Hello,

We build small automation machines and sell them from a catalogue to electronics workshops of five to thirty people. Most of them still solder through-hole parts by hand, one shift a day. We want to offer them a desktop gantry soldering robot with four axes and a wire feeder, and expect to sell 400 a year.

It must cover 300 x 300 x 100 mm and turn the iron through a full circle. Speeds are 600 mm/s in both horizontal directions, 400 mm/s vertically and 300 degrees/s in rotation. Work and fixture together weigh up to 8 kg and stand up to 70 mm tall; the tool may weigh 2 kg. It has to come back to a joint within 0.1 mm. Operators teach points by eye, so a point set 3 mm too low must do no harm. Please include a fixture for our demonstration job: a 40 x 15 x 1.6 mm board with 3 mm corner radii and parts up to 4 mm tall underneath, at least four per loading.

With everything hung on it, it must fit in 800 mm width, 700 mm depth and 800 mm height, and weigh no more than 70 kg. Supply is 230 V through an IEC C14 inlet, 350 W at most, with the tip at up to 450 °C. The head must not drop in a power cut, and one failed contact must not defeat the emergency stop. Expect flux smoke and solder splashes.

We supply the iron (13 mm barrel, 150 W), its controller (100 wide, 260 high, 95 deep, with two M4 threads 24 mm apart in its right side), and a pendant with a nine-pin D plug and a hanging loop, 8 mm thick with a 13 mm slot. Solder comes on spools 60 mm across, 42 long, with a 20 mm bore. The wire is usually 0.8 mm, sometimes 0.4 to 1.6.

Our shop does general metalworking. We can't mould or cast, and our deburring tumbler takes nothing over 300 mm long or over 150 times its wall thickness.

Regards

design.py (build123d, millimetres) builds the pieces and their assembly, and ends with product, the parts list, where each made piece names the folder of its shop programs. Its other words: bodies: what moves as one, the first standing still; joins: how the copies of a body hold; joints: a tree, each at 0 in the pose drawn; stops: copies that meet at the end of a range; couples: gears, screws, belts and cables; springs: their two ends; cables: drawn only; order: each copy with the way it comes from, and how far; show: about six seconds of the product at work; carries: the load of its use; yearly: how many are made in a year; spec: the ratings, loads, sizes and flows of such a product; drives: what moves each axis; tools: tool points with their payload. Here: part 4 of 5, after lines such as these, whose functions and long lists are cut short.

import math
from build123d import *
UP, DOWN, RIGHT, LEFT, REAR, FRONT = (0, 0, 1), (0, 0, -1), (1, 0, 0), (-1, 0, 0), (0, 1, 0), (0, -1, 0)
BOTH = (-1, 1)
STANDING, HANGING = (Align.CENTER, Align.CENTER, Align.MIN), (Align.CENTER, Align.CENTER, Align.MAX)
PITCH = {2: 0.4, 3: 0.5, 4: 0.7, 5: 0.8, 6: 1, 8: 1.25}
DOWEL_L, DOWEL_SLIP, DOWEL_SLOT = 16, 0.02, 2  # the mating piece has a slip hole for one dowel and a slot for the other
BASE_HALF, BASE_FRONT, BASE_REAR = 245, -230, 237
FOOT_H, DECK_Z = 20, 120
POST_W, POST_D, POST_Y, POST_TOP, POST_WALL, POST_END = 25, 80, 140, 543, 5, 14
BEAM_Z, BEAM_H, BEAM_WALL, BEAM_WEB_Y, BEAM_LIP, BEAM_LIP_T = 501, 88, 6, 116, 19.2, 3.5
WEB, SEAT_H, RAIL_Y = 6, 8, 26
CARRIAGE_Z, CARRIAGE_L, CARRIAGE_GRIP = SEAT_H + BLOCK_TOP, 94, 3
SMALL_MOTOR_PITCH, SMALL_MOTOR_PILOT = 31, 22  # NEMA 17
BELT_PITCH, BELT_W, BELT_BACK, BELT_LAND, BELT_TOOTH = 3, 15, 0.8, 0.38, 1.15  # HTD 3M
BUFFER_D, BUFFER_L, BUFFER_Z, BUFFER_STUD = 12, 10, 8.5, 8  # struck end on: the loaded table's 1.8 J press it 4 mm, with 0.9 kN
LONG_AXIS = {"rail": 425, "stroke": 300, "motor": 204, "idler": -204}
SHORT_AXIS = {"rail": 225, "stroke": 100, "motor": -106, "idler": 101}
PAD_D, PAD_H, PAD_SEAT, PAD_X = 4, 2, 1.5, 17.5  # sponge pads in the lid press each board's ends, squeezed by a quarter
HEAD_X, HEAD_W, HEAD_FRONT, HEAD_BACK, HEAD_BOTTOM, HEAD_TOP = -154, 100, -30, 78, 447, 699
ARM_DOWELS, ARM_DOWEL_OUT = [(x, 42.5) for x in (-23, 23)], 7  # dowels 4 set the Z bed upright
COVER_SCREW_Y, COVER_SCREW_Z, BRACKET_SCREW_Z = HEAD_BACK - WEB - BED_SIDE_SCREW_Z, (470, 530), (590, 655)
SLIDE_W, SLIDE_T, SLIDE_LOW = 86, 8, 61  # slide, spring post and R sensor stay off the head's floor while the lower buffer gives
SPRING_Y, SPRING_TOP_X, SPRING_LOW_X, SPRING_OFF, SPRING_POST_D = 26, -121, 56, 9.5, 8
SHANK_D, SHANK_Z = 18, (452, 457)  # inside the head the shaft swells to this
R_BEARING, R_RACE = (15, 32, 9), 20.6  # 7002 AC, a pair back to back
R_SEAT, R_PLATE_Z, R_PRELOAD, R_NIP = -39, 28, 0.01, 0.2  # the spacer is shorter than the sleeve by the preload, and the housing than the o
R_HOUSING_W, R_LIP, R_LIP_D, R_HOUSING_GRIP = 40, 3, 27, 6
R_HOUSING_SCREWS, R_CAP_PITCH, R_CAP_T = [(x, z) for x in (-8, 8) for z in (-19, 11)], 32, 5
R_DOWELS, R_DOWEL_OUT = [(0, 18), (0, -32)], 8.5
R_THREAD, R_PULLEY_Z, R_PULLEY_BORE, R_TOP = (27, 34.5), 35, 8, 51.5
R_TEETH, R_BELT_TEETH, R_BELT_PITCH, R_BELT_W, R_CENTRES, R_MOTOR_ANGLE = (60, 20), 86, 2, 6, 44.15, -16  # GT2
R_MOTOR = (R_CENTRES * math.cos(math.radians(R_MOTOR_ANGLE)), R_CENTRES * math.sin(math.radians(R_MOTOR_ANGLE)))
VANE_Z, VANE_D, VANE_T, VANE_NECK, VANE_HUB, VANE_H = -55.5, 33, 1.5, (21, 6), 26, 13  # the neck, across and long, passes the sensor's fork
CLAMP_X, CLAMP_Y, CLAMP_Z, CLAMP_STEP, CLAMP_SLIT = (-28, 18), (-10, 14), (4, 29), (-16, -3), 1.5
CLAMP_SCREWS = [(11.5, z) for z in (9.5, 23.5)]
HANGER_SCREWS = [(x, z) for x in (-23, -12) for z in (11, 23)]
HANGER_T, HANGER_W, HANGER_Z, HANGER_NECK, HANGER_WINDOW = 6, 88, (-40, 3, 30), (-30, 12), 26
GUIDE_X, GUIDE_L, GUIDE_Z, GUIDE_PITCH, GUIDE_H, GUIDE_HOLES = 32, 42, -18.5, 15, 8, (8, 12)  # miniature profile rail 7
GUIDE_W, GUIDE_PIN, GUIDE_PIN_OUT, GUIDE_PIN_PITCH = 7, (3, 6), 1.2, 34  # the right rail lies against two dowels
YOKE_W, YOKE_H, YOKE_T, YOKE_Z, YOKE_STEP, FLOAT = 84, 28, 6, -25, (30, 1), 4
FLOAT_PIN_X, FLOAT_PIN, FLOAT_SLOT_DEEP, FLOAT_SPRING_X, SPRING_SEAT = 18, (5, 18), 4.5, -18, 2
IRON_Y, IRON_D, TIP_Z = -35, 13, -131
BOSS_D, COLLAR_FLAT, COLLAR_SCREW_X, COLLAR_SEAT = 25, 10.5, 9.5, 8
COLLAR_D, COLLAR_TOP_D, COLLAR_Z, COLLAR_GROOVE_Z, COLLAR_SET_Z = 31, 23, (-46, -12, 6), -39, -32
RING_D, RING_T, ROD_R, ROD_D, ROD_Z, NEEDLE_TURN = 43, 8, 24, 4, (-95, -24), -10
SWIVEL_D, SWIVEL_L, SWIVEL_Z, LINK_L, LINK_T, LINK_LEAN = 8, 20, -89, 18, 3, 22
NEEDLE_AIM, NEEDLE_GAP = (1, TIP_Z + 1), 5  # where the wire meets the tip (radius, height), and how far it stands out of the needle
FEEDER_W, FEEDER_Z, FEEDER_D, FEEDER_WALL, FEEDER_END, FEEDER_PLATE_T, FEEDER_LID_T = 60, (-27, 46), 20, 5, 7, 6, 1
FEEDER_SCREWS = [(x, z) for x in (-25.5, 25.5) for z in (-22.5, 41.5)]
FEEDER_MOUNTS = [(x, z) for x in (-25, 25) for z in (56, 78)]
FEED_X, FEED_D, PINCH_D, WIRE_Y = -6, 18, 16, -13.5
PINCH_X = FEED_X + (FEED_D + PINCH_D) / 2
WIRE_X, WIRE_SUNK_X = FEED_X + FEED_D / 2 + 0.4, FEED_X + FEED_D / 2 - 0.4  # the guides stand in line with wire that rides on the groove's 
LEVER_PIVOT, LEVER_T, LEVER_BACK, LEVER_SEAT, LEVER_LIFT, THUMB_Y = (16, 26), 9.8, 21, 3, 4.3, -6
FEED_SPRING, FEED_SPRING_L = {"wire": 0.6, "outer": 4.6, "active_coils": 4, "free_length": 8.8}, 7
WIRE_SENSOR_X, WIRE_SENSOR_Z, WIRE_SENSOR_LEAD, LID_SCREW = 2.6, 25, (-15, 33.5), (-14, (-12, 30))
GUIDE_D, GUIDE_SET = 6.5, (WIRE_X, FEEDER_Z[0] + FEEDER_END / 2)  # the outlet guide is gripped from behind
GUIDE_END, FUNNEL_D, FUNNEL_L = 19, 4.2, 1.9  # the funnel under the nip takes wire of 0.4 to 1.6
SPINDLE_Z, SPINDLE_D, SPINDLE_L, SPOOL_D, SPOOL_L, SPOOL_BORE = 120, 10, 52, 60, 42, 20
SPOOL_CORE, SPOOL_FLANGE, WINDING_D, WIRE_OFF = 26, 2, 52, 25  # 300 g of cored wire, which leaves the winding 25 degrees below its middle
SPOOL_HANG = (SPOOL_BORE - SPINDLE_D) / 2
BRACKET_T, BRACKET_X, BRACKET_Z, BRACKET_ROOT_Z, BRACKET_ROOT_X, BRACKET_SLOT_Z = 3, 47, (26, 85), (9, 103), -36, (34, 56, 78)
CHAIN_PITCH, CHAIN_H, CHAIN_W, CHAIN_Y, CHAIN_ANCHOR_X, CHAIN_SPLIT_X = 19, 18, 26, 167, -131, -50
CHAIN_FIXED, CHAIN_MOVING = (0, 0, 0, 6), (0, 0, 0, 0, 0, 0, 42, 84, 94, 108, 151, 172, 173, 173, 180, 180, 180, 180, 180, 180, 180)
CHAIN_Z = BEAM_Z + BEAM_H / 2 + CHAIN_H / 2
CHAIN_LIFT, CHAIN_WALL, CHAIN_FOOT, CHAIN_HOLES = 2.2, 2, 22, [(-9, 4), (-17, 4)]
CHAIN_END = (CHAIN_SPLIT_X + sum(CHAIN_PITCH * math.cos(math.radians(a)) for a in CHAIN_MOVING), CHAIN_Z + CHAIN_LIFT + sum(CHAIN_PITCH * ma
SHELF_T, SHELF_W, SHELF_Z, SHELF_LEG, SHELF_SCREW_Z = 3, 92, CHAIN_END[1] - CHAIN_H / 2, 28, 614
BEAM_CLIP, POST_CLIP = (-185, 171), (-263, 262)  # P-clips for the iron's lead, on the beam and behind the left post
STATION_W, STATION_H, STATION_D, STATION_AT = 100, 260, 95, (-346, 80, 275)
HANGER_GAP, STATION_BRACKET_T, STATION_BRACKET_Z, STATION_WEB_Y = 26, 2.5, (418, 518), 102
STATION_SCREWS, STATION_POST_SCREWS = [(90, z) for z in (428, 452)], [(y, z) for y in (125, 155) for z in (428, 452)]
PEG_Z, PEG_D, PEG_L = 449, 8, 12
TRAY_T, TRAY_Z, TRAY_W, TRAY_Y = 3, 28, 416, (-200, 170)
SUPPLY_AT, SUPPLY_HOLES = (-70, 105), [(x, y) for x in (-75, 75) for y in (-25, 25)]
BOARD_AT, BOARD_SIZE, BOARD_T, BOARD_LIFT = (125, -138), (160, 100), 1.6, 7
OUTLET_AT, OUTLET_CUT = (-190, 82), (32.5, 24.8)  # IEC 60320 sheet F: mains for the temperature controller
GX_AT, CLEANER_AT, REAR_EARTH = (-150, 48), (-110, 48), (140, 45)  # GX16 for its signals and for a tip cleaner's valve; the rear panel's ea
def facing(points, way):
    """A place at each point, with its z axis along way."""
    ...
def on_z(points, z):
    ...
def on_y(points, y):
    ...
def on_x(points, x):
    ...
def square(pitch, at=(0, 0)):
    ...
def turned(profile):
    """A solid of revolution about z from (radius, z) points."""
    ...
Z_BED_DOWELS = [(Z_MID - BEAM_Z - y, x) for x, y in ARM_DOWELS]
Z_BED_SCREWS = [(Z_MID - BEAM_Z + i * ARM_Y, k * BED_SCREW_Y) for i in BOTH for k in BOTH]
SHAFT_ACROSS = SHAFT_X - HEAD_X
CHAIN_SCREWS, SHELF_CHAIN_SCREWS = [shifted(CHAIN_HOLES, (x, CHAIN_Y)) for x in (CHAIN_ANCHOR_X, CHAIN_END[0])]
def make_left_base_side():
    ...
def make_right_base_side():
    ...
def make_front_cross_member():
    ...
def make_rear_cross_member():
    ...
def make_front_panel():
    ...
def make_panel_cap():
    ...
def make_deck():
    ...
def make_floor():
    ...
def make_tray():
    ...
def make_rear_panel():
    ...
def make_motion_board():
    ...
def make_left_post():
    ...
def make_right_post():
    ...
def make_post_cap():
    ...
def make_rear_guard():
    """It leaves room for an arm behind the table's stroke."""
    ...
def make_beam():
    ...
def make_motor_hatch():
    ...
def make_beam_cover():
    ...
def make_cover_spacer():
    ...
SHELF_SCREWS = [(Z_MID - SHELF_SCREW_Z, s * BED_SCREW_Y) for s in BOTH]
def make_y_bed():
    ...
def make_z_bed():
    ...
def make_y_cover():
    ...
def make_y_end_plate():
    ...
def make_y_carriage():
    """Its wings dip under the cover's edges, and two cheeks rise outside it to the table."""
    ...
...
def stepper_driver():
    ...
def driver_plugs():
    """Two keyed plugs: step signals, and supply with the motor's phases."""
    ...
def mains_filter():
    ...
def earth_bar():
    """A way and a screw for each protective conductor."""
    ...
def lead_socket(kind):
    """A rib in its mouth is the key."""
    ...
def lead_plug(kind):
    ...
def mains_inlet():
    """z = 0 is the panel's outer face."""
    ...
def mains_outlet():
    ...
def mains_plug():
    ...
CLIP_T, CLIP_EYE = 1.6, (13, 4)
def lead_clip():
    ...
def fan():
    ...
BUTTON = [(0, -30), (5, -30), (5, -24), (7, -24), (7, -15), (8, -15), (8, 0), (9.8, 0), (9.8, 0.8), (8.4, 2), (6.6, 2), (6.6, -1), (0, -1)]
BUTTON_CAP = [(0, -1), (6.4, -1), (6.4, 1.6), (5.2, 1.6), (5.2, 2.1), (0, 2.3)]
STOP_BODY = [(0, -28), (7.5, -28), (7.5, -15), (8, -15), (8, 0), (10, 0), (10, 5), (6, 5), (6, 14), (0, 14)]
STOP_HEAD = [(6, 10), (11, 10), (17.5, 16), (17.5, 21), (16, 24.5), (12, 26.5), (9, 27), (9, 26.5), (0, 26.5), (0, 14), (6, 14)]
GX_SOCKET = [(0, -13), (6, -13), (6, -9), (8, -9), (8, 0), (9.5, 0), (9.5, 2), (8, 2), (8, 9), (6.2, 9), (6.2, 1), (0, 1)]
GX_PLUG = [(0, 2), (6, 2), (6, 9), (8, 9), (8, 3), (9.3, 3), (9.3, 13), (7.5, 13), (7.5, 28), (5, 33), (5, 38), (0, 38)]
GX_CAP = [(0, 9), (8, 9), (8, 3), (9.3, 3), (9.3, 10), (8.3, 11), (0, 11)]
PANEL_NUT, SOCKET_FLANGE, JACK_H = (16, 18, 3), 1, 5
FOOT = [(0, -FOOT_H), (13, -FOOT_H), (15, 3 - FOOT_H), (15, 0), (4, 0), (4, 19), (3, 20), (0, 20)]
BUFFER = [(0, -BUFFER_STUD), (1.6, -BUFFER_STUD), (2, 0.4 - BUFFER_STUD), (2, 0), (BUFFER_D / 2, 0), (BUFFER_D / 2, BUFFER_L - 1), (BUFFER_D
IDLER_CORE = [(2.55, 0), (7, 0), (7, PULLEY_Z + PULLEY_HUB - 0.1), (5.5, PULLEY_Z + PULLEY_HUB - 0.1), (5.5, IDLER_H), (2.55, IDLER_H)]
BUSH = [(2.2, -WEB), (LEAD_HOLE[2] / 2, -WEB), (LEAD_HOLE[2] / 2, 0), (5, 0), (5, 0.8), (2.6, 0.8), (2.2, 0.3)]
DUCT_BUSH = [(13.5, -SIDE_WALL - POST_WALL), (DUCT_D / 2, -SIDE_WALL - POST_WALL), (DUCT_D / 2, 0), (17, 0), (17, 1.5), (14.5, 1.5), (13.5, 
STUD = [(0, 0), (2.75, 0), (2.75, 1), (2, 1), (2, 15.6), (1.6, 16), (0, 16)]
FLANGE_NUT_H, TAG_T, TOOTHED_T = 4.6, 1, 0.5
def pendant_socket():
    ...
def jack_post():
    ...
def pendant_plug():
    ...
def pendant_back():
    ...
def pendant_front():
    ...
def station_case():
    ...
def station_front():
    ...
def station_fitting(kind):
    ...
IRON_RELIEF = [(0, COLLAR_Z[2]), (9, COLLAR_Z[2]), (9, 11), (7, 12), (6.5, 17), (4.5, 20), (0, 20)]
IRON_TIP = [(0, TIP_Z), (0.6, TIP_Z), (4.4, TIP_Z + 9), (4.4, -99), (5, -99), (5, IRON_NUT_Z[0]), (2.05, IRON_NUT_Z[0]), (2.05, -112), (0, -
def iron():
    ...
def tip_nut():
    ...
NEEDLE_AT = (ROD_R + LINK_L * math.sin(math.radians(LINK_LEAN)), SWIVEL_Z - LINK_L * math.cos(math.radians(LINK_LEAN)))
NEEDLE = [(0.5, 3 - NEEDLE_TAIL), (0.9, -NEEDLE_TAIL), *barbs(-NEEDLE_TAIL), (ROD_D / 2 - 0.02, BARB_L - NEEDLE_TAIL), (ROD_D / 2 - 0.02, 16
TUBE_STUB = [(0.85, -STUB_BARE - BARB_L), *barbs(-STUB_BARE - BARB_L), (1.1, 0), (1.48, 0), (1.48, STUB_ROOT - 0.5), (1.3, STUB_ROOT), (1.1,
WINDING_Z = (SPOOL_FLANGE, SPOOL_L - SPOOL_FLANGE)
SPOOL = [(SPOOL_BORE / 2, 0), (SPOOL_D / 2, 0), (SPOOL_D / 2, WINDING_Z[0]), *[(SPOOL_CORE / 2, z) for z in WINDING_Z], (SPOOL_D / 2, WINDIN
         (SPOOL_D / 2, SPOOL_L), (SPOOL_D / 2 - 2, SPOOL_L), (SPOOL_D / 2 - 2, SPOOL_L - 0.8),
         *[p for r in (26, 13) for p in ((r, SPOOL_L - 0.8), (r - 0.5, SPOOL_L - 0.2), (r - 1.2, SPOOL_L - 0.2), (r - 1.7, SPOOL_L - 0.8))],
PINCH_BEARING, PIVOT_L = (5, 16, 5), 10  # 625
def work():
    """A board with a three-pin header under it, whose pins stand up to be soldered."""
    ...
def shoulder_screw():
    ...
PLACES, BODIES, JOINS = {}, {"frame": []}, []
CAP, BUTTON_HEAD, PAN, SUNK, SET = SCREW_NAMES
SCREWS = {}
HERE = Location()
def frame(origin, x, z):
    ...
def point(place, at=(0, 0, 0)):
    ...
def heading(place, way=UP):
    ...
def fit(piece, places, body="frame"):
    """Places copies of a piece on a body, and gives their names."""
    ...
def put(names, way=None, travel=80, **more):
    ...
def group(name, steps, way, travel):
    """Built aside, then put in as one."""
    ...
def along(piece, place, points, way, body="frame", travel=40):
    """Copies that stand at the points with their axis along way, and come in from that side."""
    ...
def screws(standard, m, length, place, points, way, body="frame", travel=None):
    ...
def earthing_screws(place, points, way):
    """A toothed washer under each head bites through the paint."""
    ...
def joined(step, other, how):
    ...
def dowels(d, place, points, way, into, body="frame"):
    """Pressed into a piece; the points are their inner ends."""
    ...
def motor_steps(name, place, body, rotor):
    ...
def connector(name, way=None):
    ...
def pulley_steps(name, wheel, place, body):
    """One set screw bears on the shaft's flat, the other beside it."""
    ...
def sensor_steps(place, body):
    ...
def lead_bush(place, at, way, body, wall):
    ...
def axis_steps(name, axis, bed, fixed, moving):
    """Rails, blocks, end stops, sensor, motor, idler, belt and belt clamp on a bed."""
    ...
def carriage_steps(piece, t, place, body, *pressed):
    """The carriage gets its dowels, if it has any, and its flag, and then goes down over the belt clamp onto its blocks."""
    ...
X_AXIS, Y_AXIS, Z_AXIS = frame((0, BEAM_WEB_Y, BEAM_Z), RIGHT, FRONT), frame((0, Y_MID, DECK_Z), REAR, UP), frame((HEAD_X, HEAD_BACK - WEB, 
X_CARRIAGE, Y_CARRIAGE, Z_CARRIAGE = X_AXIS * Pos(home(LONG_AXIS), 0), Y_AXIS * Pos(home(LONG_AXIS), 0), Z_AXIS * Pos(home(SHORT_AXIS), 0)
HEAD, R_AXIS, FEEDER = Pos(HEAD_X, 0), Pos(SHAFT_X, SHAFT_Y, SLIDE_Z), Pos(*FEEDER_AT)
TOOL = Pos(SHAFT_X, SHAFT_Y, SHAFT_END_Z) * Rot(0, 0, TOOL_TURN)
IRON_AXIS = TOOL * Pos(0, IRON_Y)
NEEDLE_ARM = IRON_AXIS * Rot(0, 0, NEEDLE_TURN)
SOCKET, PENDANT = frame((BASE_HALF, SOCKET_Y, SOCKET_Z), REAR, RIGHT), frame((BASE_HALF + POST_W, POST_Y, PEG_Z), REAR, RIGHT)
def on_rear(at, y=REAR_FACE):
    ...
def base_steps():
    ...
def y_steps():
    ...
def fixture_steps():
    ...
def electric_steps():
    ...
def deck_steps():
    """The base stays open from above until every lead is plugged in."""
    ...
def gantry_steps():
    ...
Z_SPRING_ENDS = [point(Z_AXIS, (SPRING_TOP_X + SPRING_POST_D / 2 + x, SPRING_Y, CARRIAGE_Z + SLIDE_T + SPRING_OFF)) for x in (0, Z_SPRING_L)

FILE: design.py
def z_steps():
    unit = [put(fit("Z bed", Z_AXIS, "head")), dowels(4, Z_AXIS, on_z(Z_BED_DOWELS, DOWEL_L - ARM_DOWEL_OUT - WEB), DOWN, "Z bed-1", "head")] + axis_steps("Z", SHORT_AXIS, Z_AXIS, "head", "slide")
    unit += [put(fit("Chain shelf", HEAD, "head"), REAR, 120), screws(BUTTON_HEAD, 4, 8, Z_AXIS, on_z(SHELF_SCREWS, -WEB - SHELF_T), DOWN, "head")]
    steps = group("Z unit", unit, FRONT, 200) + [screws(BUTTON_HEAD, 4, 16, Z_AXIS, on_z(Z_BED_SCREWS, 0), UP, "head")]
    steps += carriage_steps("Z slide", SLIDE_T, Z_CARRIAGE, "slide", dowels(4, R_AXIS, on_y(R_DOWELS, R_BACK - R_DOWEL_OUT + DOWEL_L), FRONT, "Z slide-1", "slide"))
    steps += [put(fit("R housing", R_AXIS, "slide"), FRONT), screws(CAP, 4, 12, R_AXIS, on_y(R_HOUSING_SCREWS, R_BACK - R_HOUSING_GRIP), FRONT, "slide", 60)]
    steps += [connector(name) for name in ("Z motor", "Z brake", "Z sensor", "R motor", "R sensor")]
    upper, lower = Z_AXIS * Pos(SPRING_TOP_X, SPRING_Y, SEAT_H), Z_CARRIAGE * Pos(SPRING_LOW_X, SPRING_Y, CARRIAGE_Z + SLIDE_T)
    return steps + r_steps() + [put(fit("Upper spring post", upper, "head"), FRONT, 40), screws(CAP, 4, 50, upper, [(0, 0, UPPER_POST[-1][1])], UP, "head"),
                                put(fit("Lower spring post", lower, "slide"), FRONT, 40), screws(CAP, 4, 25, lower, [(0, 0, LOWER_POST[-1][1])], UP, "slide"),
                                put(fit("Z spring", facing(Z_SPRING_ENDS[:1], DOWN), "head"), RIGHT, 60)]


R_BELT = R_AXIS * Rot(0, 0, R_MOTOR_ANGLE)
R_TURNS = wheel_turns(R_PULLEY, R_MOTOR_PULLEY, R_CENTRES, R_BELT_PITCH)


def r_steps():
    top, shaft, spin = R_PLATE_Z, R_BELT * Rot(0, 0, R_TURNS[0]), Rot(0, 0, R_MOTOR_ANGLE + R_TURNS[1])
    vane, motor, plate, between = R_AXIS * Pos(0, 0, VANE_Z), R_AXIS * Pos(*R_MOTOR, top), R_AXIS * Pos(0, 0, top), R_AXIS * Pos(0, 0, R_SEAT + R_BEARING[2])

    def bearing(z):
        return put(fit("Inner ring 7002", R_AXIS * Pos(0, 0, z), "wrist") + fit("Outer ring 7002", R_AXIS * Pos(0, 0, z), "slide"), UP, 80)

    spindle = [put(fit("R shaft", shaft, "wrist")), bearing(R_SEAT), put(fit("R spacer", between, "wrist") + fit("R sleeve", between, "slide"), UP), bearing(top - R_BEARING[2]),
               put(fit("Shaft nut", plate, "wrist"), UP, 40)]
    steps = sensor_steps(Z_CARRIAGE * frame((-VANE_Z, SHAFT_ACROSS, CARRIAGE_Z + SLIDE_T), REAR, UP), "slide") + [put(fit("R vane", vane, "wrist"), FRONT)] + group("R spindle", spindle, UP, 340)
    steps.append(screws(SET, 3, 4, vane, [(0, -SHANK_D / 2 - 4, VANE_SET_Z)], FRONT, "wrist"))
    drive = motor_steps("Small motor", motor, "slide", ("R rotor", spin)) + [put(fit("R motor plate", plate, "slide"), UP, 40), screws(CAP, 3, 8, motor, on_z(square(SMALL_MOTOR_PITCH), R_CAP_T), UP, "slide")]
    drive += pulley_steps("R motor pulley", R_MOTOR_PULLEY, motor * Pos(0, 0, R_PULLEY_Z - top) * spin, "R rotor")
    steps += group("R motor", drive, UP, 130) + [screws(CAP, 3, 10, plate, on_z(square(R_CAP_PITCH), R_CAP_T), UP, "slide")] + pulley_steps("R pulley", R_PULLEY, shaft * Pos(0, 0, R_PULLEY_Z), "wrist")
    return steps + [put(fit("R belt", R_BELT * Pos(0, 0, R_PULLEY_Z + R_PULLEY["hub"][1] + R_PULLEY["flange"][1] + 0.5), "slide"), in_place="wound")]


CLIP = HEAD * frame((HEAD_W / 2 + BRACKET_T, COVER_SCREW_Y, BRACKET_SCREW_Z[1]), REAR, RIGHT)  # takes the pull of the iron's lead


def cover_steps():
    floor, y = HEAD * Pos(0, 0, HEAD_BOTTOM), COVER_SCREW_Y
    shell = [put(fit("Head cover", HEAD, "head")), joined(put(fit("Head top", HEAD, "head"), UP), "Head cover-1", "weld")]  # TIG, ground flush
    return [put(fit("Head floor", floor, "head"), DOWN, 100), screws(BUTTON_HEAD, 4, 10, floor, on_z(HEAD_FLOOR_SCREWS, 0), DOWN, "head"), *group("head cover", shell, UP, 280),
            screws(BUTTON_HEAD, 4, 8, HEAD, [(-HEAD_W / 2, y, z) for z in COVER_SCREW_Z + BRACKET_SCREW_Z], LEFT, "head"),
            screws(BUTTON_HEAD, 4, 8, HEAD, [(HEAD_W / 2, y, z) for z in COVER_SCREW_Z], RIGHT, "head"), put(fit("Feeder bracket", FEEDER, "head"), RIGHT, 40),
            screws(BUTTON_HEAD, 4, 12, HEAD, [(HEAD_W / 2 + BRACKET_T, y, BRACKET_SCREW_Z[0])], RIGHT, "head"),
            put(fit("Lead clip", CLIP, "head"), RIGHT, 30), screws(BUTTON_HEAD, 4, 12, CLIP, [(0, 0, CLIP_T)], UP, "head")]


FLOAT_ENDS = [point(TOOL, (FLOAT_SPRING_X, FLOAT_SPRING_Y, FLOAT_SPRING_Z + z)) for z in (0, FLOAT_SPRING_L)]
NEEDLE_PLACE = NEEDLE_ARM * frame((0, -NEEDLE_AT[0], NEEDLE_AT[1]), RIGHT, (0, NEEDLE_AT[0] - NEEDLE_AIM[0], NEEDLE_AIM[1] - NEEDLE_AT[1]))


def holder_steps():
    back, front, yoke_front = heading(TOOL, REAR), heading(TOOL, FRONT), YOKE_BACK - YOKE_T
    rails, blocks = [[TOOL * frame((s * GUIDE_X, HANGER_Y, z), UP, FRONT) for s in BOTH] for z in (GUIDE_Z, YOKE_Z)]
    holder = [put(fit("Shaft clamp", TOOL, "wrist")), put(fit("Hanger plate", TOOL, "wrist"), back, 30), screws(CAP, 4, 12, TOOL, on_y(HANGER_SCREWS, HANGER_Y + HANGER_T), REAR, "wrist"),
              joined(along("Dowel 3x6", TOOL, on_y(GUIDE_PINS, HANGER_Y - GUIDE_PIN_OUT + GUIDE_PIN[1]), FRONT, "wrist"), "Hanger plate-1", "press"),
              put(fit("Float rail", rails, "wrist"), front, 30), screws(CAP, 2, 6, TOOL, on_y(GUIDE_SCREWS, HANGER_Y - MINI_7["rail"][1] + MINI_7["hole"][2]), FRONT, "wrist"),
              put(fit("Float spring", Pos(*FLOAT_ENDS[0]), "wrist"), DOWN, 50)]
    yoke = [put(fit("Yoke plate", TOOL, "iron")), put(fit("Float rail block", blocks, "iron"), back, 30), screws(CAP, 2, 6, TOOL, on_y(YOKE_SCREWS, yoke_front + 2), FRONT, "iron"),
            put(fit("Tilt boss", TOOL * frame((0, BOSS_Y, YOKE_Z), RIGHT, FRONT), "iron"), front, 30), screws(SUNK, 5, 16, TOOL, [(0, YOKE_BACK, YOKE_Z)], REAR, "iron")]
    holder += group("yoke", yoke, DOWN, 60) + [joined(along("Dowel 5x18", TOOL, [(FLOAT_PIN_X, HANGER_Y + HANGER_T - FLOAT_PIN[1], YOKE_Z)], REAR, "wrist"), "Hanger plate-1", "press")]
    holder += [put(fit("Guide shield", TOOL, "wrist"), back, 40), screws(BUTTON_HEAD, 3, 5, TOOL, on_y(SHIELD_SCREWS, SHIELD_BACK), REAR, "wrist")]
    steps = group("iron holder", holder, DOWN, 60) + [screws(CAP, 4, 16, TOOL, on_y(CLAMP_SCREWS, CLAMP_Y[0] + 4.4), FRONT, "wrist")]
    JOINS.append(["Shaft clamp-1", "R shaft-1", "clamp"])
    ring = NEEDLE_ARM * Pos(0, 0, COLLAR_Z[0])
    iron = [put(fit("Iron collar", IRON_AXIS, "iron")), put(fit("Iron", IRON_AXIS, "iron") + fit("Iron relief", IRON_AXIS, "iron"), UP, 130),
            screws(SET, 4, 8, IRON_AXIS, [(IRON_D / 2 + 8, 0, COLLAR_SET_Z)], RIGHT, "iron"), put(fit("Needle ring", ring, "iron"), DOWN, 90),
            screws(SET, 4, 8, ring, [(0, IRON_D / 2 + 8, -RING_T / 2)], REAR, "iron"), put(fit("Iron tip", IRON_AXIS, "iron"), DOWN, 40), put(fit("Tip nut", IRON_AXIS, "iron"), DOWN, 60)]
    steps += group("iron", iron, front, 60) + [screws(CAP, 3, 25, IRON_AXIS, [(s * COLLAR_SCREW_X, -COLLAR_SEAT, YOKE_Z) for s in BOTH], FRONT, "iron")]
    swivels = [NEEDLE_ARM * frame((0, -ROD_R, SWIVEL_Z), REAR, RIGHT), NEEDLE_PLACE * frame((0, 0, 0), REAR, RIGHT)]
    link = NEEDLE_ARM * frame((-SWIVEL_L / 2, -ROD_R, SWIVEL_Z), (0, ROD_R - NEEDLE_AT[0], NEEDLE_AT[1] - SWIVEL_Z), LEFT)
    right, left = heading(NEEDLE_ARM, RIGHT), heading(NEEDLE_ARM, LEFT)

    def swivel_screw(place):
        return screws(SET, 3, 8, place, [(0, 0, ROD_D / 2 + 8)], UP, "iron")

    return steps + [put(fit("Needle rod", NEEDLE_ARM * Pos(0, -ROD_R), "iron"), DOWN, 80), screws(SET, 3, 4, ring, [(0, -ROD_R - ROD_D / 2 - 4, -RING_T / 2)], FRONT, "iron"),
                    put(fit("Swivel", swivels[0], "iron"), DOWN, 50), swivel_screw(swivels[0]), put(fit("Needle link", link, "iron"), left, 30), screws(CAP, 3, 8, link, [(0, 0, LINK_T)], UP, "iron"),
                    put(fit("Swivel", swivels[1], "iron"), right, 40), screws(CAP, 3, 8, link, [(LINK_L, 0, LINK_T)], UP, "iron"),
                    put(fit("Wire needle", NEEDLE_PLACE, "iron"), heading(NEEDLE_PLACE, DOWN), 60), swivel_screw(swivels[1])]


FEED_ENDS = [point(FEEDER, (THUMB_X - x, THUMB_Y, 0)) for x in (FEED_SPRING_L, 0)]
REEL = FEEDER * frame((0, -2, SPINDLE_Z - SPOOL_HANG), RIGHT, FRONT)


def feeder_steps():
    motor, roller, lever_face = FEEDER * frame((FEED_X, FEEDER_PLATE_T, 0), RIGHT, FRONT), FEEDER * frame((FEED_X, 0, 0), RIGHT, FRONT), -LEVER_T - 0.1
    pinch = FEEDER * frame((PINCH_X, lever_face - 1, 0), RIGHT, FRONT)
    drive = motor_steps("Small motor", motor, "head", ("feed roller", Rot(0, 0, 90)))
    drive += [put(fit("Feed roller", roller, "feed roller"), FRONT, 30), screws(SET, 3, 4, roller, [(0, NEMA_17["shaft"][0] / 2 - SHAFT_FLAT + 4, FEED_SET_Z)], REAR, "feed roller")]
    lever = [put(fit("Feed lever", FEEDER, "feed lever")), along("Washer M5", FEEDER, [(PINCH_X, lever_face, 0)], FRONT, "feed lever"),
             put(fit("Inner ring 625", pinch, "feed lever") + fit("Outer ring 625", pinch, "pinch roller"), FRONT, 30), screws(BUTTON_HEAD, 5, 12, pinch, [(0, 0, PINCH_BEARING[2])], UP, "feed lever")]
    box = [put(fit("Feeder plate", FEEDER, "head")), put(fit("Feeder frame", FEEDER, "head"), FRONT, 40), screws(SUNK, 3, 12, FEEDER, on_y(FEEDER_SCREWS, FEEDER_PLATE_T), REAR, "head"),
           lead_bush(FEEDER, *on_y([WIRE_SENSOR_LEAD], 0), FRONT, "head", "Feeder plate-1"), *group("feed motor", drive, REAR, 60),
           screws(SUNK, 3, 10, FEEDER, on_y(FEED_MOTOR_SCREWS, 0), FRONT, "head"), *sensor_steps(FEEDER * frame((WIRE_SENSOR_X, 0, WIRE_SENSOR_Z), DOWN, FRONT), "head"),
           *group("feed lever", lever, FRONT, 40), along("Shoulder screw", FEEDER, [(LEVER_PIVOT[0], 0, LEVER_PIVOT[1])], FRONT, "head"),
           put(fit("Feed spring", facing(FEED_ENDS[:1], RIGHT), "head"), RIGHT, 30), along("Thumb screw", FEEDER, [(THUMB_X, THUMB_Y, 0)], RIGHT, "head"),
           along("Inlet guide", FEEDER, [(WIRE_X, WIRE_Y, FEEDER_Z[1])], UP, "head", 20), put(fit("Outlet guide", FEEDER * Pos(WIRE_X, WIRE_Y, FEEDER_Z[0]), "head"), DOWN, 40),
           joined(put(fit("Tube stub", FEEDER * Pos(WIRE_X, WIRE_Y, FEEDER_Z[0] - GUIDE_END), "head"), DOWN, 20), "Outlet guide-1", "press"),
           screws(SET, 3, 8, FEEDER, on_y([GUIDE_SET], WIRE_Y + GUIDE_D / 2 - 0.02 + 8), REAR, "head"),
           put(fit("Feeder lid", FEEDER, "head"), FRONT, 40), *[screws(BUTTON_HEAD, 3, 5, FEEDER, [(s * (FEEDER_W / 2 + FEEDER_LID_T), LID_SCREW[0], z) for z in LID_SCREW[1]], (s, 0, 0), "head") for s in BOTH],
           along("Spool spindle", FEEDER, [(0, 0, SPINDLE_Z)], FRONT, "head"), screws(CAP, 5, 16, FEEDER, [(0, FEEDER_PLATE_T, SPINDLE_Z)], REAR, "head"),
           screws(CAP, 4, 8, FEEDER, [(0, -SPINDLE_L, SPINDLE_Z)], FRONT, "head")]
    JOINS.append(["Solder spool-1", "Spool spindle-1", "rests"])
    return group("feeder", box, FRONT, 120) + [screws(CAP, 3, 8, FEEDER, on_y(FEEDER_MOUNTS, FEEDER_PLATE_T + BRACKET_T), REAR, "head"),
                                               put(fit("Solder spool", REEL, "head") + fit("Solder winding", REEL, "head"), path=[[0, 0, SPOOL_HANG], [0, -70, 0]])]


FRAME_CLIPS = [frame((POST_CLIP[0], POST_Y + POST_D / 2, POST_CLIP[1]), (3, 0, 4), REAR), Pos(*BEAM_CLIP, BEAM_Z + BEAM_H / 2)]


def outside_steps():
    chain, station, side = Pos(0, CHAIN_Y), Pos(*STATION_AT), Pos(-BASE_HALF - POST_W, 0)
    leads = [step for clip in FRAME_CLIPS for step in (put(fit("Lead clip", clip), heading(clip), 30), screws(BUTTON_HEAD, 4, 8, clip, [(0, 0, CLIP_T)], UP))]
    leads += [connector(name) for name in ("wire sensor", "feed motor", "iron")]
    return [*leads, put(fit("Chain anchor", chain), REAR), screws(BUTTON_HEAD, 3, 5, HERE, on_z(CHAIN_SCREWS, CHAIN_Z - CHAIN_H / 2 + CHAIN_WALL), UP),
            put(fit("Chain loop", chain, "head"), REAR), screws(BUTTON_HEAD, 3, 5, HERE, on_z(SHELF_CHAIN_SCREWS, SHELF_Z + CHAIN_WALL), UP, "head"),
            put(fit("Controller bracket", side), LEFT), *earthing_screws(side, on_x(STATION_POST_SCREWS, -STATION_BRACKET_T), LEFT),
            put(sum((fit("Station " + part, station) for part in ("case", "front", "screen", "keys", "rocker", "feet")), []), LEFT),
            *earthing_screws(side, on_x(STATION_SCREWS, STATION_BRACKET_T - HANGER_GAP), RIGHT), put(fit("Station plug", on_rear(GX_AT)), REAR, 40),
            joined(put(fit("Station mains plug", on_rear(OUTLET_AT)), REAR, 40), "Mains outlet-1", "press"),  # it is held by the grip of its contacts
            put(fit("Pendant peg", PENDANT), RIGHT, 30), screws(BUTTON_HEAD, 4, 16, PENDANT, [(0, 0, PEG_L)], UP), put(fit("Pendant plug", SOCKET), RIGHT, 30),
            put(fit("Pendant back", PENDANT) + fit("Pendant front", PENDANT), path=[[0, 0, 3], [40, 0, 0]])]


ORDER = base_steps() + y_steps() + electric_steps() + gantry_steps() + z_steps() + cover_steps() + holder_steps() + feeder_steps() + outside_steps() + deck_steps() + fixture_steps()
JOINS += [["Pendant back-1", other, "rests"] for other in ("Pendant peg-1", "Right post-1")]


def copies(name, piece):
    return [place * piece for place in PLACES[name]]


if __name__ == "__main__":
    assembly = Compound(children=[
        PLACES["Left base side"][0] * make_left_base_side(),  # Left base side-1

        PLACES["Right base side"][0] * make_right_base_side(),  # Right base side-1
        PLACES["Front panel"][0] * make_front_panel(),  # Front panel-1
        PLACES["Left post"][0] * make_left_post(),  # Left post-1
        PLACES["Right post"][0] * make_right_post(),  # Right post-1
        PLACES["Beam"][0] * make_beam(),  # Beam-1
        PLACES["Beam cover"][0] * make_beam_cover(),  # Beam cover-1
        PLACES["Y bed"][0] * make_y_bed(),  # Y bed-1
        PLACES["Y cover"][0] * make_y_cover(),  # Y cover-1
        PLACES["Z bed"][0] * make_z_bed(),  # Z bed-1
        PLACES["Front cross member"][0] * make_front_cross_member(),  # Front cross member-1
        *copies("Rear cross member", make_rear_cross_member()),  # Rear cross member
        *copies("Cover spacer", make_cover_spacer()),  # Cover spacer
        PLACES["Y carriage"][0] * make_y_carriage(),  # Y carriage-1
        PLACES["X carriage"][0] * make_x_carriage(),  # X carriage-1
        PLACES["Z slide"][0] * make_z_slide(),  # Z slide-1
        *copies("Belt jaw", make_belt_jaw()),  # Belt jaw
        *copies("Belt keeper", make_belt_keeper()),  # Belt keeper
        *copies("Stop block", make_stop_block()),  # Stop block
        PLACES["Table"][0] * make_table(),  # Table-1
        PLACES["R housing"][0] * make_r_housing(),  # R housing-1
        PLACES["R motor plate"][0] * make_r_motor_plate(),  # R motor plate-1
        PLACES["R spacer"][0] * make_r_spacer(),  # R spacer-1
        PLACES["R sleeve"][0] * make_r_sleeve(),  # R sleeve-1
        PLACES["R vane"][0] * make_r_vane(),  # R vane-1
        PLACES["Shaft clamp"][0] * make_shaft_clamp(),  # Shaft clamp-1
        PLACES["Hanger plate"][0] * make_hanger_plate(),  # Hanger plate-1
        PLACES["Yoke plate"][0] * make_yoke_plate(),  # Yoke plate-1
        PLACES["Tilt boss"][0] * make_tilt_boss(),  # Tilt boss-1
        PLACES["Iron collar"][0] * make_iron_collar(),  # Iron collar-1
        PLACES["Needle ring"][0] * make_needle_ring(),  # Needle ring-1
        PLACES["Needle link"][0] * make_needle_link(),  # Needle link-1
        PLACES["Feeder plate"][0] * make_feeder_plate(),  # Feeder plate-1
        PLACES["Feeder frame"][0] * make_feeder_frame(),  # Feeder frame-1
        PLACES["Feed lever"][0] * make_feed_lever(),  # Feed lever-1
        PLACES["Fixture base"][0] * make_fixture_base(),  # Fixture base-1
        PLACES["Fixture lid"][0] * make_fixture_lid(),  # Fixture lid-1
        PLACES["Hinge bar"][0] * make_hinge_bar(),  # Hinge bar-1
        PLACES["Feeder lid"][0] * make_feeder_lid(),  # Feeder lid-1
        PLACES["Feeder bracket"][0] * make_feeder_bracket(),  # Feeder bracket-1
        *copies("Motor hatch", make_motor_hatch()),  # Motor hatch
        *copies("Deck", make_deck()),  # Deck
        PLACES["Floor"][0] * make_floor(),  # Floor-1
        PLACES["Rear panel"][0] * make_rear_panel(),  # Rear panel-1
        PLACES["Head cover"][0] * make_head_cover(),  # Head cover-1
        PLACES["Head top"][0] * make_head_top(),  # Head top-1
        PLACES["Head floor"][0] * make_head_floor(),  # Head floor-1
        PLACES["Chain shelf"][0] * make_chain_shelf(),  # Chain shelf-1
        PLACES["Controller bracket"][0] * make_controller_bracket(),  # Controller bracket-1
        PLACES["Rear guard"][0] * make_rear_guard(),  # Rear guard-1
        *copies("Panel cap", make_panel_cap()),  # Panel cap
        *copies("Post cap", make_post_cap()),  # Post cap
        PLACES["Tray"][0] * make_tray(),  # Tray-1
        *copies("Y end plate", make_y_end_plate()),  # Y end plate
        *copies("Home flag", make_home_flag()),  # Home flag
        PLACES["Guide shield"][0] * make_guide_shield(),  # Guide shield-1
        PLACES["R shaft"][0] * make_r_shaft(),  # R shaft-1
        PLACES["Upper spring post"][0] * make_upper_spring_post(),  # Upper spring post-1
        PLACES["Lower spring post"][0] * make_lower_spring_post(),  # Lower spring post-1
        PLACES["Needle rod"][0] * make_needle_rod(),  # Needle rod-1
        *copies("Swivel", make_swivel()),  # Swivel
        PLACES["Feed roller"][0] * make_feed_roller(),  # Feed roller-1
        PLACES["Thumb screw"][0] * make_thumb_screw(),  # Thumb screw-1
        PLACES["Spool spindle"][0] * make_spool_spindle(),  # Spool spindle-1
        PLACES["Pendant peg"][0] * make_pendant_peg(),  # Pendant peg-1
        PLACES["Inlet guide"][0] * make_inlet_guide(),  # Inlet guide-1
        PLACES["Outlet guide"][0] * make_outlet_guide(),  # Outlet guide-1
        PLACES["Z spring"][0] * make_z_spring(),  # Z spring-1
        PLACES["Float spring"][0] * make_float_spring(),  # Float spring-1
        PLACES["Feed spring"][0] * make_feed_spring(),  # Feed spring-1
        PLACES["Motion board"][0] * make_motion_board(),  # Motion board-1
        PLACES["Washer M5"][0] * sleeve(10, 5.3, (0, 1)),  # Washer M5-1
        PLACES["Shaft nut"][0] * locknut(),  # Shaft nut-1
        *copies("Dowel 3x6", dowel(*GUIDE_PIN)),  # Dowel 3x6
        *copies("Dowel 3x16", dowel(3, 16)),  # Dowel 3x16
        *copies("Dowel 4x16", dowel(4, DOWEL_L)),  # Dowel 4x16
        *copies("Dowel 5x16", dowel(5, DOWEL_L)),  # Dowel 5x16
        PLACES["Dowel 5x18"][0] * dowel(*FLOAT_PIN),  # Dowel 5x18-1
        *copies("Magnet", Cylinder(3, 3, align=STANDING)),  # Magnet
        *copies("Standoff M3", sleeve(4.2, 3, (0, TRAY_T + BOARD_LIFT))),  # Standoff M3
        *copies("Standoff M4", sleeve(7.1, 4, (0, TRAY_Z - FOOT_H))),  # Standoff M4
        *copies("Inner ring 7002", sleeve(R_RACE, R_BEARING[0], (0, R_BEARING[2]))),  # Inner ring 7002
        *copies("Outer ring 7002", outer_ring(R_RACE, *R_BEARING[1:])),  # Outer ring 7002
        PLACES["Inner ring 625"][0] * sleeve(8.5, PINCH_BEARING[0], (0, PINCH_BEARING[2])),  # Inner ring 625-1
        PLACES["Outer ring 625"][0] * outer_ring(8.5, *PINCH_BEARING[1:]),  # Outer ring 625-1
        *copies("Axis motor", motor_caps(NEMA_23)),  # Axis motor
        *copies("Axis motor stator", motor_stator(NEMA_23)),  # Axis motor stator
        *copies("Axis motor rotor", motor_rotor(NEMA_23)),  # Axis motor rotor
        PLACES["Z motor"][0] * motor_caps(NEMA_23),  # Z motor-1
        PLACES["Z motor stator"][0] * motor_stator(NEMA_23),  # Z motor stator-1
        PLACES["Z motor rotor"][0] * motor_rotor(NEMA_23),  # Z motor rotor-1
        PLACES["Z motor brake"][0] * motor_brake(),  # Z motor brake-1
        *copies("Small motor", motor_caps(NEMA_17)),  # Small motor
        *copies("Small motor stator", motor_stator(NEMA_17)),  # Small motor stator
        *copies("Small motor rotor", motor_rotor(NEMA_17)),  # Small motor rotor
        *copies("Long rail", rail(MINI_12, LONG_AXIS["rail"])),  # Long rail
        *copies("Long rail block", rail_block(MINI_12)),  # Long rail block
        *copies("Short rail", rail(MINI_12, SHORT_AXIS["rail"])),  # Short rail
        *copies("Short rail block", rail_block(MINI_12)),  # Short rail block
        *copies("Float rail", rail(MINI_7, GUIDE_L)),  # Float rail
        *copies("Float rail block", rail_block(MINI_7)),  # Float rail block
        *copies("Long belt", axis_belt(LONG_AXIS)),  # Long belt
        PLACES["Short belt"][0] * axis_belt(SHORT_AXIS),  # Short belt-1
        PLACES["R belt"][0] * timing_belt(R_PULLEY, R_MOTOR_PULLEY, R_CENTRES, R_BELT_TEETH, R_BELT_PITCH),  # R belt-1
        *copies("Axis pulley", pulley(AXIS_PULLEY)),  # Axis pulley
        PLACES["R pulley"][0] * pulley(R_PULLEY),  # R pulley-1
        PLACES["R motor pulley"][0] * pulley(R_MOTOR_PULLEY),  # R motor pulley-1
        *copies("Idler core", turned(IDLER_CORE)),  # Idler core
        *copies("Idler", pulley(IDLER)),  # Idler
        *copies("Buffer", turned(BUFFER)),  # Buffer
        *copies("Lead bush", turned(BUSH)),  # Lead bush
        PLACES["Duct bush"][0] * turned(DUCT_BUSH),  # Duct bush-1
        *copies("Fork sensor", home_sensor()),  # Fork sensor
        PLACES["Chain anchor"][0] * cable_chain(FIXED_PINS, CHAIN_FIXED, FIXED_PINS[0], (CHAIN_SPLIT_X - 3.6, 0)),  # Chain anchor-1
        PLACES["Chain loop"][0] * cable_chain(MOVING_PINS, CHAIN_MOVING, CHAIN_END, (CHAIN_SPLIT_X - CHAIN_H, CHAIN_SPLIT_X - 0.4)),  # Chain loop-1
        *copies("Hinge leaf", hinge_leaf(1)),  # Hinge leaf
        *copies("Hinge flap", hinge_leaf(-1)),  # Hinge flap
        PLACES["Shoulder screw"][0] * shoulder_screw(),  # Shoulder screw-1
        PLACES["Earth stud"][0] * turned(STUD),  # Earth stud-1
        PLACES["Earth bar"][0] * earth_bar(),  # Earth bar-1
        *copies("Toothed washer M4", sleeve(8, 4.3, (0, TOOTHED_T))),  # Toothed washer M4
        *copies("Flange nut M4", nut(4, 7, FLANGE_NUT_H, 10)),  # Flange nut M4
        *copies("Flange nut M5", nut(5, 8, 5, 11.8)),  # Flange nut M5
        *copies("Lead clip", lead_clip()),  # Lead clip
        *copies("Earth tag", sleeve(9, 4.3, (0, TAG_T))),  # Earth tag
        *copies("Foot", turned(FOOT)),  # Foot
        PLACES["Power supply"][0] * power_supply(),  # Power supply-1
        *copies("Stepper driver", stepper_driver()),  # Stepper driver
        *copies("Driver plugs", driver_plugs()),  # Driver plugs
        PLACES["Mains filter"][0] * mains_filter(),  # Mains filter-1
        PLACES["Mains inlet"][0] * mains_inlet(),  # Mains inlet-1
        PLACES["Mains outlet"][0] * mains_outlet(),  # Mains outlet-1
        PLACES["Station mains plug"][0] * mains_plug(),  # Station mains plug-1
        PLACES["Fan"][0] * fan(),  # Fan-1
        *copies("Push button", turned(BUTTON)),  # Push button
        *copies("Push button cap", turned(BUTTON_CAP)),  # Push button cap
        PLACES["Stop button"][0] * turned(STOP_BODY),  # Stop button-1
        PLACES["Stop button head"][0] * turned(STOP_HEAD),  # Stop button head-1
        *copies("Panel nut", nut(*PANEL_NUT)),  # Panel nut
        PLACES["Station socket"][0] * turned(GX_SOCKET),  # Station socket-1
        PLACES["Station plug"][0] * turned(GX_PLUG),  # Station plug-1
        PLACES["Cleaner socket"][0] * turned(GX_SOCKET),  # Cleaner socket-1
        PLACES["Socket cap"][0] * turned(GX_CAP),  # Socket cap-1
        *copies("Motor socket", lead_socket("Motor")),  # Motor socket
        *copies("Motor plug", lead_plug("Motor")),  # Motor plug
        *copies("Sensor socket", lead_socket("Sensor")),  # Sensor socket
        *copies("Sensor plug", lead_plug("Sensor")),  # Sensor plug
        PLACES["Brake socket"][0] * lead_socket("Brake"),  # Brake socket-1
        PLACES["Brake plug"][0] * lead_plug("Brake"),  # Brake plug-1
        PLACES["Iron socket"][0] * lead_socket("Iron"),  # Iron socket-1
        PLACES["Iron plug"][0] * lead_plug("Iron"),  # Iron plug-1
        PLACES["Pendant socket"][0] * pendant_socket(),  # Pendant socket-1
        *copies("Jack post", jack_post()),  # Jack post
        PLACES["Pendant plug"][0] * pendant_plug(),  # Pendant plug-1
        PLACES["Pendant back"][0] * pendant_back(),  # Pendant back-1
        PLACES["Pendant front"][0] * pendant_front(),  # Pendant front-1
        PLACES["Station case"][0] * station_case(),  # Station case-1
        PLACES["Station front"][0] * station_front(),  # Station front-1
        PLACES["Station screen"][0] * station_fitting("screen"),  # Station screen-1
        PLACES["Station keys"][0] * station_fitting("keys"),  # Station keys-1
        PLACES["Station rocker"][0] * station_fitting("rocker"),  # Station rocker-1
        PLACES["Station feet"][0] * station_fitting("feet"),  # Station feet-1
        PLACES["Iron"][0] * iron(),  # Iron-1
        PLACES["Iron relief"][0] * turned(IRON_RELIEF),  # Iron relief-1
        PLACES["Iron tip"][0] * turned(IRON_TIP),  # Iron tip-1
        PLACES["Tip nut"][0] * tip_nut(),  # Tip nut-1
        PLACES["Wire needle"][0] * turned(NEEDLE),  # Wire needle-1
        PLACES["Tube stub"][0] * turned(TUBE_STUB),  # Tube stub-1
        PLACES["Solder spool"][0] * turned(SPOOL),  # Solder spool-1
        PLACES["Solder winding"][0] * sleeve(WINDING_D, SPOOL_CORE, WINDING_Z),  # Solder winding-1
        *copies("Work", work()),  # Work
        *copies("Lid pad", Cylinder(PAD_D / 2, PAD_H, align=STANDING)),  # Lid pad
        *copies("Sunk screw M3x10", screw(*SCREWS["Sunk screw M3x10"])),  # Sunk screw M3x10
        *copies("Sunk screw M3x12", screw(*SCREWS["Sunk screw M3x12"])),  # Sunk screw M3x12
        *copies("Sunk screw M4x16", screw(*SCREWS["Sunk screw M4x16"])),  # Sunk screw M4x16
        PLACES["Sunk screw M5x16"][0] * screw(*SCREWS["Sunk screw M5x16"]),  # Sunk screw M5x16-1
        *copies("Sunk screw M6x25", screw(*SCREWS["Sunk screw M6x25"])),  # Sunk screw M6x25
        *copies("Set screw M3x4", screw(*SCREWS["Set screw M3x4"])),  # Set screw M3x4
        *copies("Set screw M3x8", screw(*SCREWS["Set screw M3x8"])),  # Set screw M3x8
        *copies("Set screw M4x8", screw(*SCREWS["Set screw M4x8"])),  # Set screw M4x8
        *copies("Cap screw M2x6", screw(*SCREWS["Cap screw M2x6"])),  # Cap screw M2x6
        *copies("Cap screw M2x8", screw(*SCREWS["Cap screw M2x8"])),  # Cap screw M2x8
        *copies("Cap screw M3x6", screw(*SCREWS["Cap screw M3x6"])),  # Cap screw M3x6
        *copies("Cap screw M3x8", screw(*SCREWS["Cap screw M3x8"])),  # Cap screw M3x8
        *copies("Cap screw M3x10", screw(*SCREWS["Cap screw M3x10"])),  # Cap screw M3x10
        *copies("Cap screw M3x16", screw(*SCREWS["Cap screw M3x16"])),  # Cap screw M3x16
        *copies("Cap screw M3x20", screw(*SCREWS["Cap screw M3x20"])),  # Cap screw M3x20
        *copies("Cap screw M3x25", screw(*SCREWS["Cap screw M3x25"])),  # Cap screw M3x25
        PLACES["Cap screw M4x8"][0] * screw(*SCREWS["Cap screw M4x8"]),  # Cap screw M4x8-1
        *copies("Cap screw M4x12", screw(*SCREWS["Cap screw M4x12"])),  # Cap screw M4x12
        *copies("Cap screw M4x16", screw(*SCREWS["Cap screw M4x16"])),  # Cap screw M4x16
        *copies("Cap screw M4x25", screw(*SCREWS["Cap screw M4x25"])),  # Cap screw M4x25
        PLACES["Cap screw M4x50"][0] * screw(*SCREWS["Cap screw M4x50"]),  # Cap screw M4x50-1
        *copies("Cap screw M5x16", screw(*SCREWS["Cap screw M5x16"])),  # Cap screw M5x16
        *copies("Cap screw M6x16", screw(*SCREWS["Cap screw M6x16"])),  # Cap screw M6x16
        *copies("Pan screw M3x5", screw(*SCREWS["Pan screw M3x5"])),  # Pan screw M3x5
        *copies("Pan screw M3x6", screw(*SCREWS["Pan screw M3x6"])),  # Pan screw M3x6
        *copies("Pan screw M3x8", screw(*SCREWS["Pan screw M3x8"])),  # Pan screw M3x8
        *copies("Pan screw M4x8", screw(*SCREWS["Pan screw M4x8"])),  # Pan screw M4x8
        *copies("Pan screw M4x10", screw(*SCREWS["Pan screw M4x10"])),  # Pan screw M4x10
        *copies("Button screw M3x5", screw(*SCREWS["Button screw M3x5"])),  # Button screw M3x5
        *copies("Button screw M4x6", screw(*SCREWS["Button screw M4x6"])),  # Button screw M4x6
        *copies("Button screw M4x8", screw(*SCREWS["Button screw M4x8"])),  # Button screw M4x8
        *copies("Button screw M4x10", screw(*SCREWS["Button screw M4x10"])),  # Button screw M4x10
        *copies("Button screw M4x12", screw(*SCREWS["Button screw M4x12"])),  # Button screw M4x12
        *copies("Button screw M4x16", screw(*SCREWS["Button screw M4x16"])),  # Button screw M4x16
        *copies("Button screw M4x20", screw(*SCREWS["Button screw M4x20"])),  # Button screw M4x20
        *copies("Button screw M4x25", screw(*SCREWS["Button screw M4x25"])),  # Button screw M4x25
        *copies("Button screw M4x35", screw(*SCREWS["Button screw M4x35"])),  # Button screw M4x35
        PLACES["Button screw M5x12"][0] * screw(*SCREWS["Button screw M5x12"]),  # Button screw M5x12-1
        *copies("Button screw M5x30", screw(*SCREWS["Button screw M5x30"])),  # Button screw M5x30
    ])

# ---------------------------------------------------------------- product

PROFILE, PLATE, BENT, SHEET, STAINLESS, TURNED = "aluminium 6063-T6", "aluminium 6061-T6", "aluminium 5052-H32", "steel DC01", "stainless steel 304", "stainless steel 303"
SILVER, WHITE, BLACK, BRIGHT = "aluminium", "#d2d3d3 paint", "#18181a paint", "stainless steel"
MADE = [(PROFILE, SILVER, "Left base side, Right base side, Front panel, Left post, Right post, Beam, Beam cover, Y bed, Y cover, Z bed"),
        ("mild steel S235", "zinc steel", "Front cross member, Rear cross member"),
        (PLATE, SILVER, "Cover spacer, Y carriage, X carriage, Z slide, Belt jaw, Belt keeper, Stop block, Table, R housing, R motor plate, R vane"),
        (PLATE, SILVER, "Shaft clamp, Hanger plate, Yoke plate, Tilt boss, Iron collar, Needle ring, Needle link, Feeder plate, Feeder frame, Feed lever"),
        (PLATE, "#18181a anodised", "Fixture base, Fixture lid, Hinge bar"),
        (BENT, SILVER, "Feeder lid, Feeder bracket, Motor hatch"),
        (SHEET, WHITE, "Deck, Floor, Rear panel, Head cover, Head top, Head floor, Chain shelf, Controller bracket, Rear guard"),
        (SHEET, "#3a3b3d paint", "Panel cap, Post cap"),
        ("galvanised steel DX51D", "zinc steel", "Tray"),
        (STAINLESS, BRIGHT, "Y end plate, Home flag, Guide shield"),
        ("alloy steel 42CrMo4", "chrome", "R shaft"),
        ("alloy steel 42CrMo4", "ground steel", "R spacer, R sleeve"),
        (TURNED, BRIGHT, "Upper spring post, Lower spring post, Needle rod, Swivel, Feed roller, Thumb screw, Spool spindle, Pendant peg"),
        ("acetal (POM)", "white plastic", "Inlet guide, Outlet guide"),
        ("spring steel", "steel", "Z spring, Float spring, Feed spring"),
        ("FR4", "green", "Motion board")]
PIECES = {name: {"folder": name.lower().replace(" ", "_"), "material": material, "finish": finish} for material, finish, names in MADE for name in names.split(", ")}


def thread(male, d, start, end, pitch=None):
    return {"male": male, "d": d, "pitch": pitch or PITCH[d], "from": list(start), "to": list(end)}


def tapped(d, points, way, depth):
    return [thread(False, d, p, [c + depth * w for c, w in zip(p, way)]) for p in points]


def stud(d, a, b, pitch=None):
    return [thread(True, d, (0, 0, a), (0, 0, b), pitch)]


def unit(bought, *parts, **more):
    """A bought unit's pieces: name, material, finish, grams, and threads if any."""
    for name, material, finish, grams, *threads in parts:
        PIECES[name] = {"bought": bought, "material": material, "finish": finish, "grams": grams, **({"threads": threads[0]} if threads else {}), **more}


def set_threads(wheel):
    (hub, low), r = wheel["hub"], wheel["bore"] / 2
    return [thread(False, 3, (x * hub / 2, y * hub / 2, low / 2), (x * r, y * r, low / 2)) for x, y, _ in (RIGHT, REAR)]


for name, threads in {
    "R shaft": stud(R_BEARING[0], *R_THREAD, 1), "Thumb screw": stud(5, 0, 13), "Inlet guide": stud(6, 0, -FEEDER_END),
    "Feeder frame": tapped(6, [(WIRE_X, WIRE_Y, FEEDER_Z[1])], DOWN, FEEDER_END) + tapped(5, [(FEEDER_W / 2, THUMB_Y, 0)], LEFT, FEEDER_WALL),
}.items():
    PIECES[name]["threads"] = threads
PIECES.update({name: {"bought": f"{standard} M{m}x{length}", "finish": BRIGHT} for name, (standard, m, length) in SCREWS.items()})
PIECES.update({name: {"bought": bought} for name, bought in {
    "Washer M5": "ISO7089 M5", "Dowel 3x6": "ISO2338 3x6", "Dowel 3x16": "ISO2338 3x16", "Dowel 4x16": "ISO2338 4x16", "Dowel 5x16": "ISO2338 5x16", "Dowel 5x18": "ISO2338 5x18", "Magnet": "MAGNET 6x3",
    "Standoff M3": "STANDOFF M3x10", "Standoff M4": "STANDOFF M4x8", "Inner ring 625": "BEARING 625", "Outer ring 625": "BEARING 625"}.items()})
PANEL_THREAD, GREY_STEEL, BLACK_PLASTIC, ORANGE = stud(16, 0, -15, 1), "ground steel", "black plastic", "#c98a55 plastic"
unit("hybrid stepper motor NEMA 23, 56 long, D shaft 8, 1.2 N m, 24 V 2.8 A", ("Axis motor", "die-cast aluminium", SILVER, 106), ("Axis motor stator", "laminated steel", BLACK, 440), ("Axis motor rotor", "steel", GREY_STEEL, 154))
unit("hybrid stepper motor NEMA 23 with spring-applied brake 0.6 N m 24 V 5 W, 70 long, D shaft 8, 1.2 N m, 24 V 2.8 A", ("Z motor", "die-cast aluminium", SILVER, 106),
     ("Z motor stator", "laminated steel", BLACK, 440), ("Z motor rotor", "steel", GREY_STEEL, 154), ("Z motor brake", "steel", "zinc steel", 150))
unit("angular contact ball bearing 7002 AC, 15 x 32 x 9, sealed, faces ground flush for pairing", ("Inner ring 7002", "bearing steel", GREY_STEEL, 10), ("Outer ring 7002", "bearing steel", GREY_STEEL, 20))
unit("slotted locknut KM2, M15 x 1, DIN 981", ("Shaft nut", "steel", "steel", 10, [thread(False, R_BEARING[0], (0, 0, 0), (0, 0, LOCKNUT[1]), 1)]))
unit("hybrid stepper motor NEMA 17, 40 long, D shaft 5, 0.42 N m, 24 V 1.5 A", ("Small motor", "die-cast aluminium", SILVER, 53, tapped(3, on_z(square(SMALL_MOTOR_PITCH), 0), DOWN, MOTOR_TAP)),
     ("Small motor stator", "laminated steel", BLACK, 165), ("Small motor rotor", "steel", GREY_STEEL, 62))
for name, guide, size, length, load, grams in (("Long", MINI_12, 12, LONG_AXIS["rail"], 2.84, (276, 34)), ("Short", MINI_12, 12, SHORT_AXIS["rail"], 2.84, (146, 34)), ("Float", MINI_7, 7, GUIDE_L, 0.98, (9, 10))):
    unit(f"profile rail and carriage miniature {size}, standard, {length} long, {load} kN", (name + " rail", "bearing steel", GREY_STEEL, grams[0]),
         (name + " rail block", "bearing steel", GREY_STEEL, grams[1], tapped(guide["thread"][0], block_holes(guide), DOWN, guide["thread"][1])))
for name, axis, grams in (("Long belt", LONG_AXIS, 33), ("Short belt", SHORT_AXIS, 18)):
    unit(f"timing belt HTD 3M, 15 wide, endless, {belt_span(axis)[2] * BELT_PITCH} long", (name, "rubber", "black rubber", grams), flexible=True)
unit("timing belt GT2, 6 wide, endless, 172 long", ("R belt", "rubber", "black rubber", 1.5), flexible=True)
unit("timing pulley HTD 3M, 20 teeth, 15 mm belt, bore 8", ("Axis pulley", "aluminium", SILVER, 12, set_threads(AXIS_PULLEY)))
unit("timing pulley GT2, 60 teeth, 6 mm belt, bore 8", ("R pulley", "aluminium", SILVER, 32, set_threads(R_PULLEY)))
unit("timing pulley GT2, 20 teeth, 6 mm belt, bore 5", ("R motor pulley", "aluminium", SILVER, 6, set_threads(R_MOTOR_PULLEY)))
unit("toothed idler HTD 3M, 20 teeth, 15 mm belt, on two ball bearings, bore 5", ("Idler core", "steel", GREY_STEEL, 8), ("Idler", "aluminium", SILVER, 8))
unit("polyurethane stop buffer 12 x 10, 80 Shore A, 2 J, with stud M4 x 8", ("Buffer", "rubber", "black rubber", 2.5, stud(4, 0, -BUFFER_STUD)))
unit("slit cable grommet bush for an 8 mm hole", ("Lead bush", "PA6", BLACK_PLASTIC, 0.3))
unit("cable grommet bush for a 30 mm hole", ("Duct bush", "PA6", BLACK_PLASTIC, 2.3))
unit("slotted photo sensor 24 V NPN, 5 mm gap, with lead and plug", ("Fork sensor", "PBT", BLACK_PLASTIC, 3))
unit("cable chain 14 x 22 inside, R 40, 25 links, with end brackets", ("Chain anchor", "PA6", BLACK_PLASTIC, 18), ("Chain loop", "PA6", BLACK_PLASTIC, 80))
unit("butt hinge 34 x 26, stainless", ("Hinge leaf", STAINLESS, BRIGHT, 5), ("Hinge flap", STAINLESS, BRIGHT, 4))
unit("shoulder screw 4 x 10, M3", ("Shoulder screw", "steel", "blackened steel", 2, stud(3, 0, -5.5)))
unit("weld stud M4 x 16, ISO 13918 PT, steel 4.8", ("Earth stud", "mild steel S235", "copper", 1.7, stud(4, 1, 16)))
unit("brass earth terminal bar, 6 ways to 4 mm2, with two fixing holes", ("Earth bar", "brass", "brass", 45))
unit("toothed lock washer M4, DIN 6798 A", ("Toothed washer M4", "spring steel", "zinc steel", 0.1))
for kind, poles, amps, grams in (("Motor", 4, 5, 1.2), ("Sensor", 3, 1, 0.2), ("Brake", 2, 3, 0.5), ("Iron", 5, 5, 1.6)):
    unit(f"wire-to-wire connector pair, keyed and latched, {poles} poles, {amps} A, on a self-adhesive base", (kind + " socket", "PA6", BLACK_PLASTIC, grams), (kind + " plug", "PA6", BLACK_PLASTIC, grams))
unit("flange nut M4, serrated", ("Flange nut M4", "steel", "zinc steel", 1.5, tapped(4, [(0, 0, 0)], UP, FLANGE_NUT_H)))
unit("serrated flange nut M5, class 8, zinc plated, DIN 6923", ("Flange nut M5", "steel", "zinc steel", 2.1, tapped(5, [(0, 0, 0)], UP, 5)))
unit("P-clip 5 mm, band 12 wide, rubber-lined steel, M4", ("Lead clip", "steel", "zinc steel", 3))
unit("ring terminal M4, for the earth wire", ("Earth tag", "copper", "tin", 0.4))
unit("rubber foot 30 x 20 with stud M8 x 20", ("Foot", "rubber", "black rubber", 28, stud(8, 0, 20)))
unit("enclosed power supply 230 V to 24 V 8.8 A, 200 W", ("Power supply", "aluminium", SILVER, 660, tapped(4, on_z(SUPPLY_HOLES, 0), UP, 4)))
unit("two-phase stepper driver 20 to 50 V, 3 A, step, direction and enable", ("Stepper driver", "aluminium", BLACK, 150), ("Driver plugs", "PA6", "green plastic", 16))
unit("mains filter 250 V 6 A", ("Mains filter", "steel", "tin", 90))
unit("IEC C14 inlet 250 V 10 A with two-pole switch and fuse T 4 A", ("Mains inlet", "PA6", BLACK_PLASTIC, 30))
unit("IEC 60320 sheet F outlet 250 V 10 A, screwed", ("Mains outlet", "PA6", BLACK_PLASTIC, 18))
unit("IEC 60320 sheet E plug 250 V 10 A, moulded on the controller's cord", ("Station mains plug", "PVC", BLACK_PLASTIC, 25))
unit("fan 24 V 2 W, 60 x 25", ("Fan", "PBT", BLACK_PLASTIC, 60))
unit("stainless push button switch 16 mm, momentary, 24 V 3 A", ("Push button", STAINLESS, "chrome", 14, PANEL_THREAD), ("Push button cap", STAINLESS, BRIGHT, 2))
unit("emergency stop button 16 mm, 35 mm head, twist release, 2 NC", ("Stop button", "PA6", BLACK_PLASTIC, 14, PANEL_THREAD), ("Stop button head", "PC", "#b5222e plastic", 10))
unit("panel nut M16 x 1", ("Panel nut", "brass", "nickel", 2, [thread(False, 16, (0, 0, 0), (0, 0, PANEL_NUT[2]), 1)]))
unit("circular connector GX16, keyed, panel socket, 3 poles", ("Station socket", "zinc", "nickel", 9, stud(16, 0, -9, 1) + stud(16, 2, 9, 1)))
unit("circular connector GX16, keyed, panel socket, 2 poles", ("Cleaner socket", "zinc", "nickel", 9, stud(16, 0, -9, 1) + stud(16, 2, 9, 1)))
unit("circular connector GX16, keyed, cable plug, 3 poles", ("Station plug", "zinc", "nickel", 18, [thread(False, 16, (0, 0, 3), (0, 0, 9), 1)]))
unit("dust cap for a GX16 socket", ("Socket cap", "zinc", "nickel", 6, [thread(False, 16, (0, 0, 3), (0, 0, 9), 1)]))
unit("D-sub socket, 9 poles, solder cups", ("Pendant socket", "steel", "tin", 7))
unit("D-sub jack post M3", ("Jack post", "brass", "nickel", 1, stud(3, 0, -6) + tapped(3, [(0, 0, JACK_H)], DOWN, 4)))
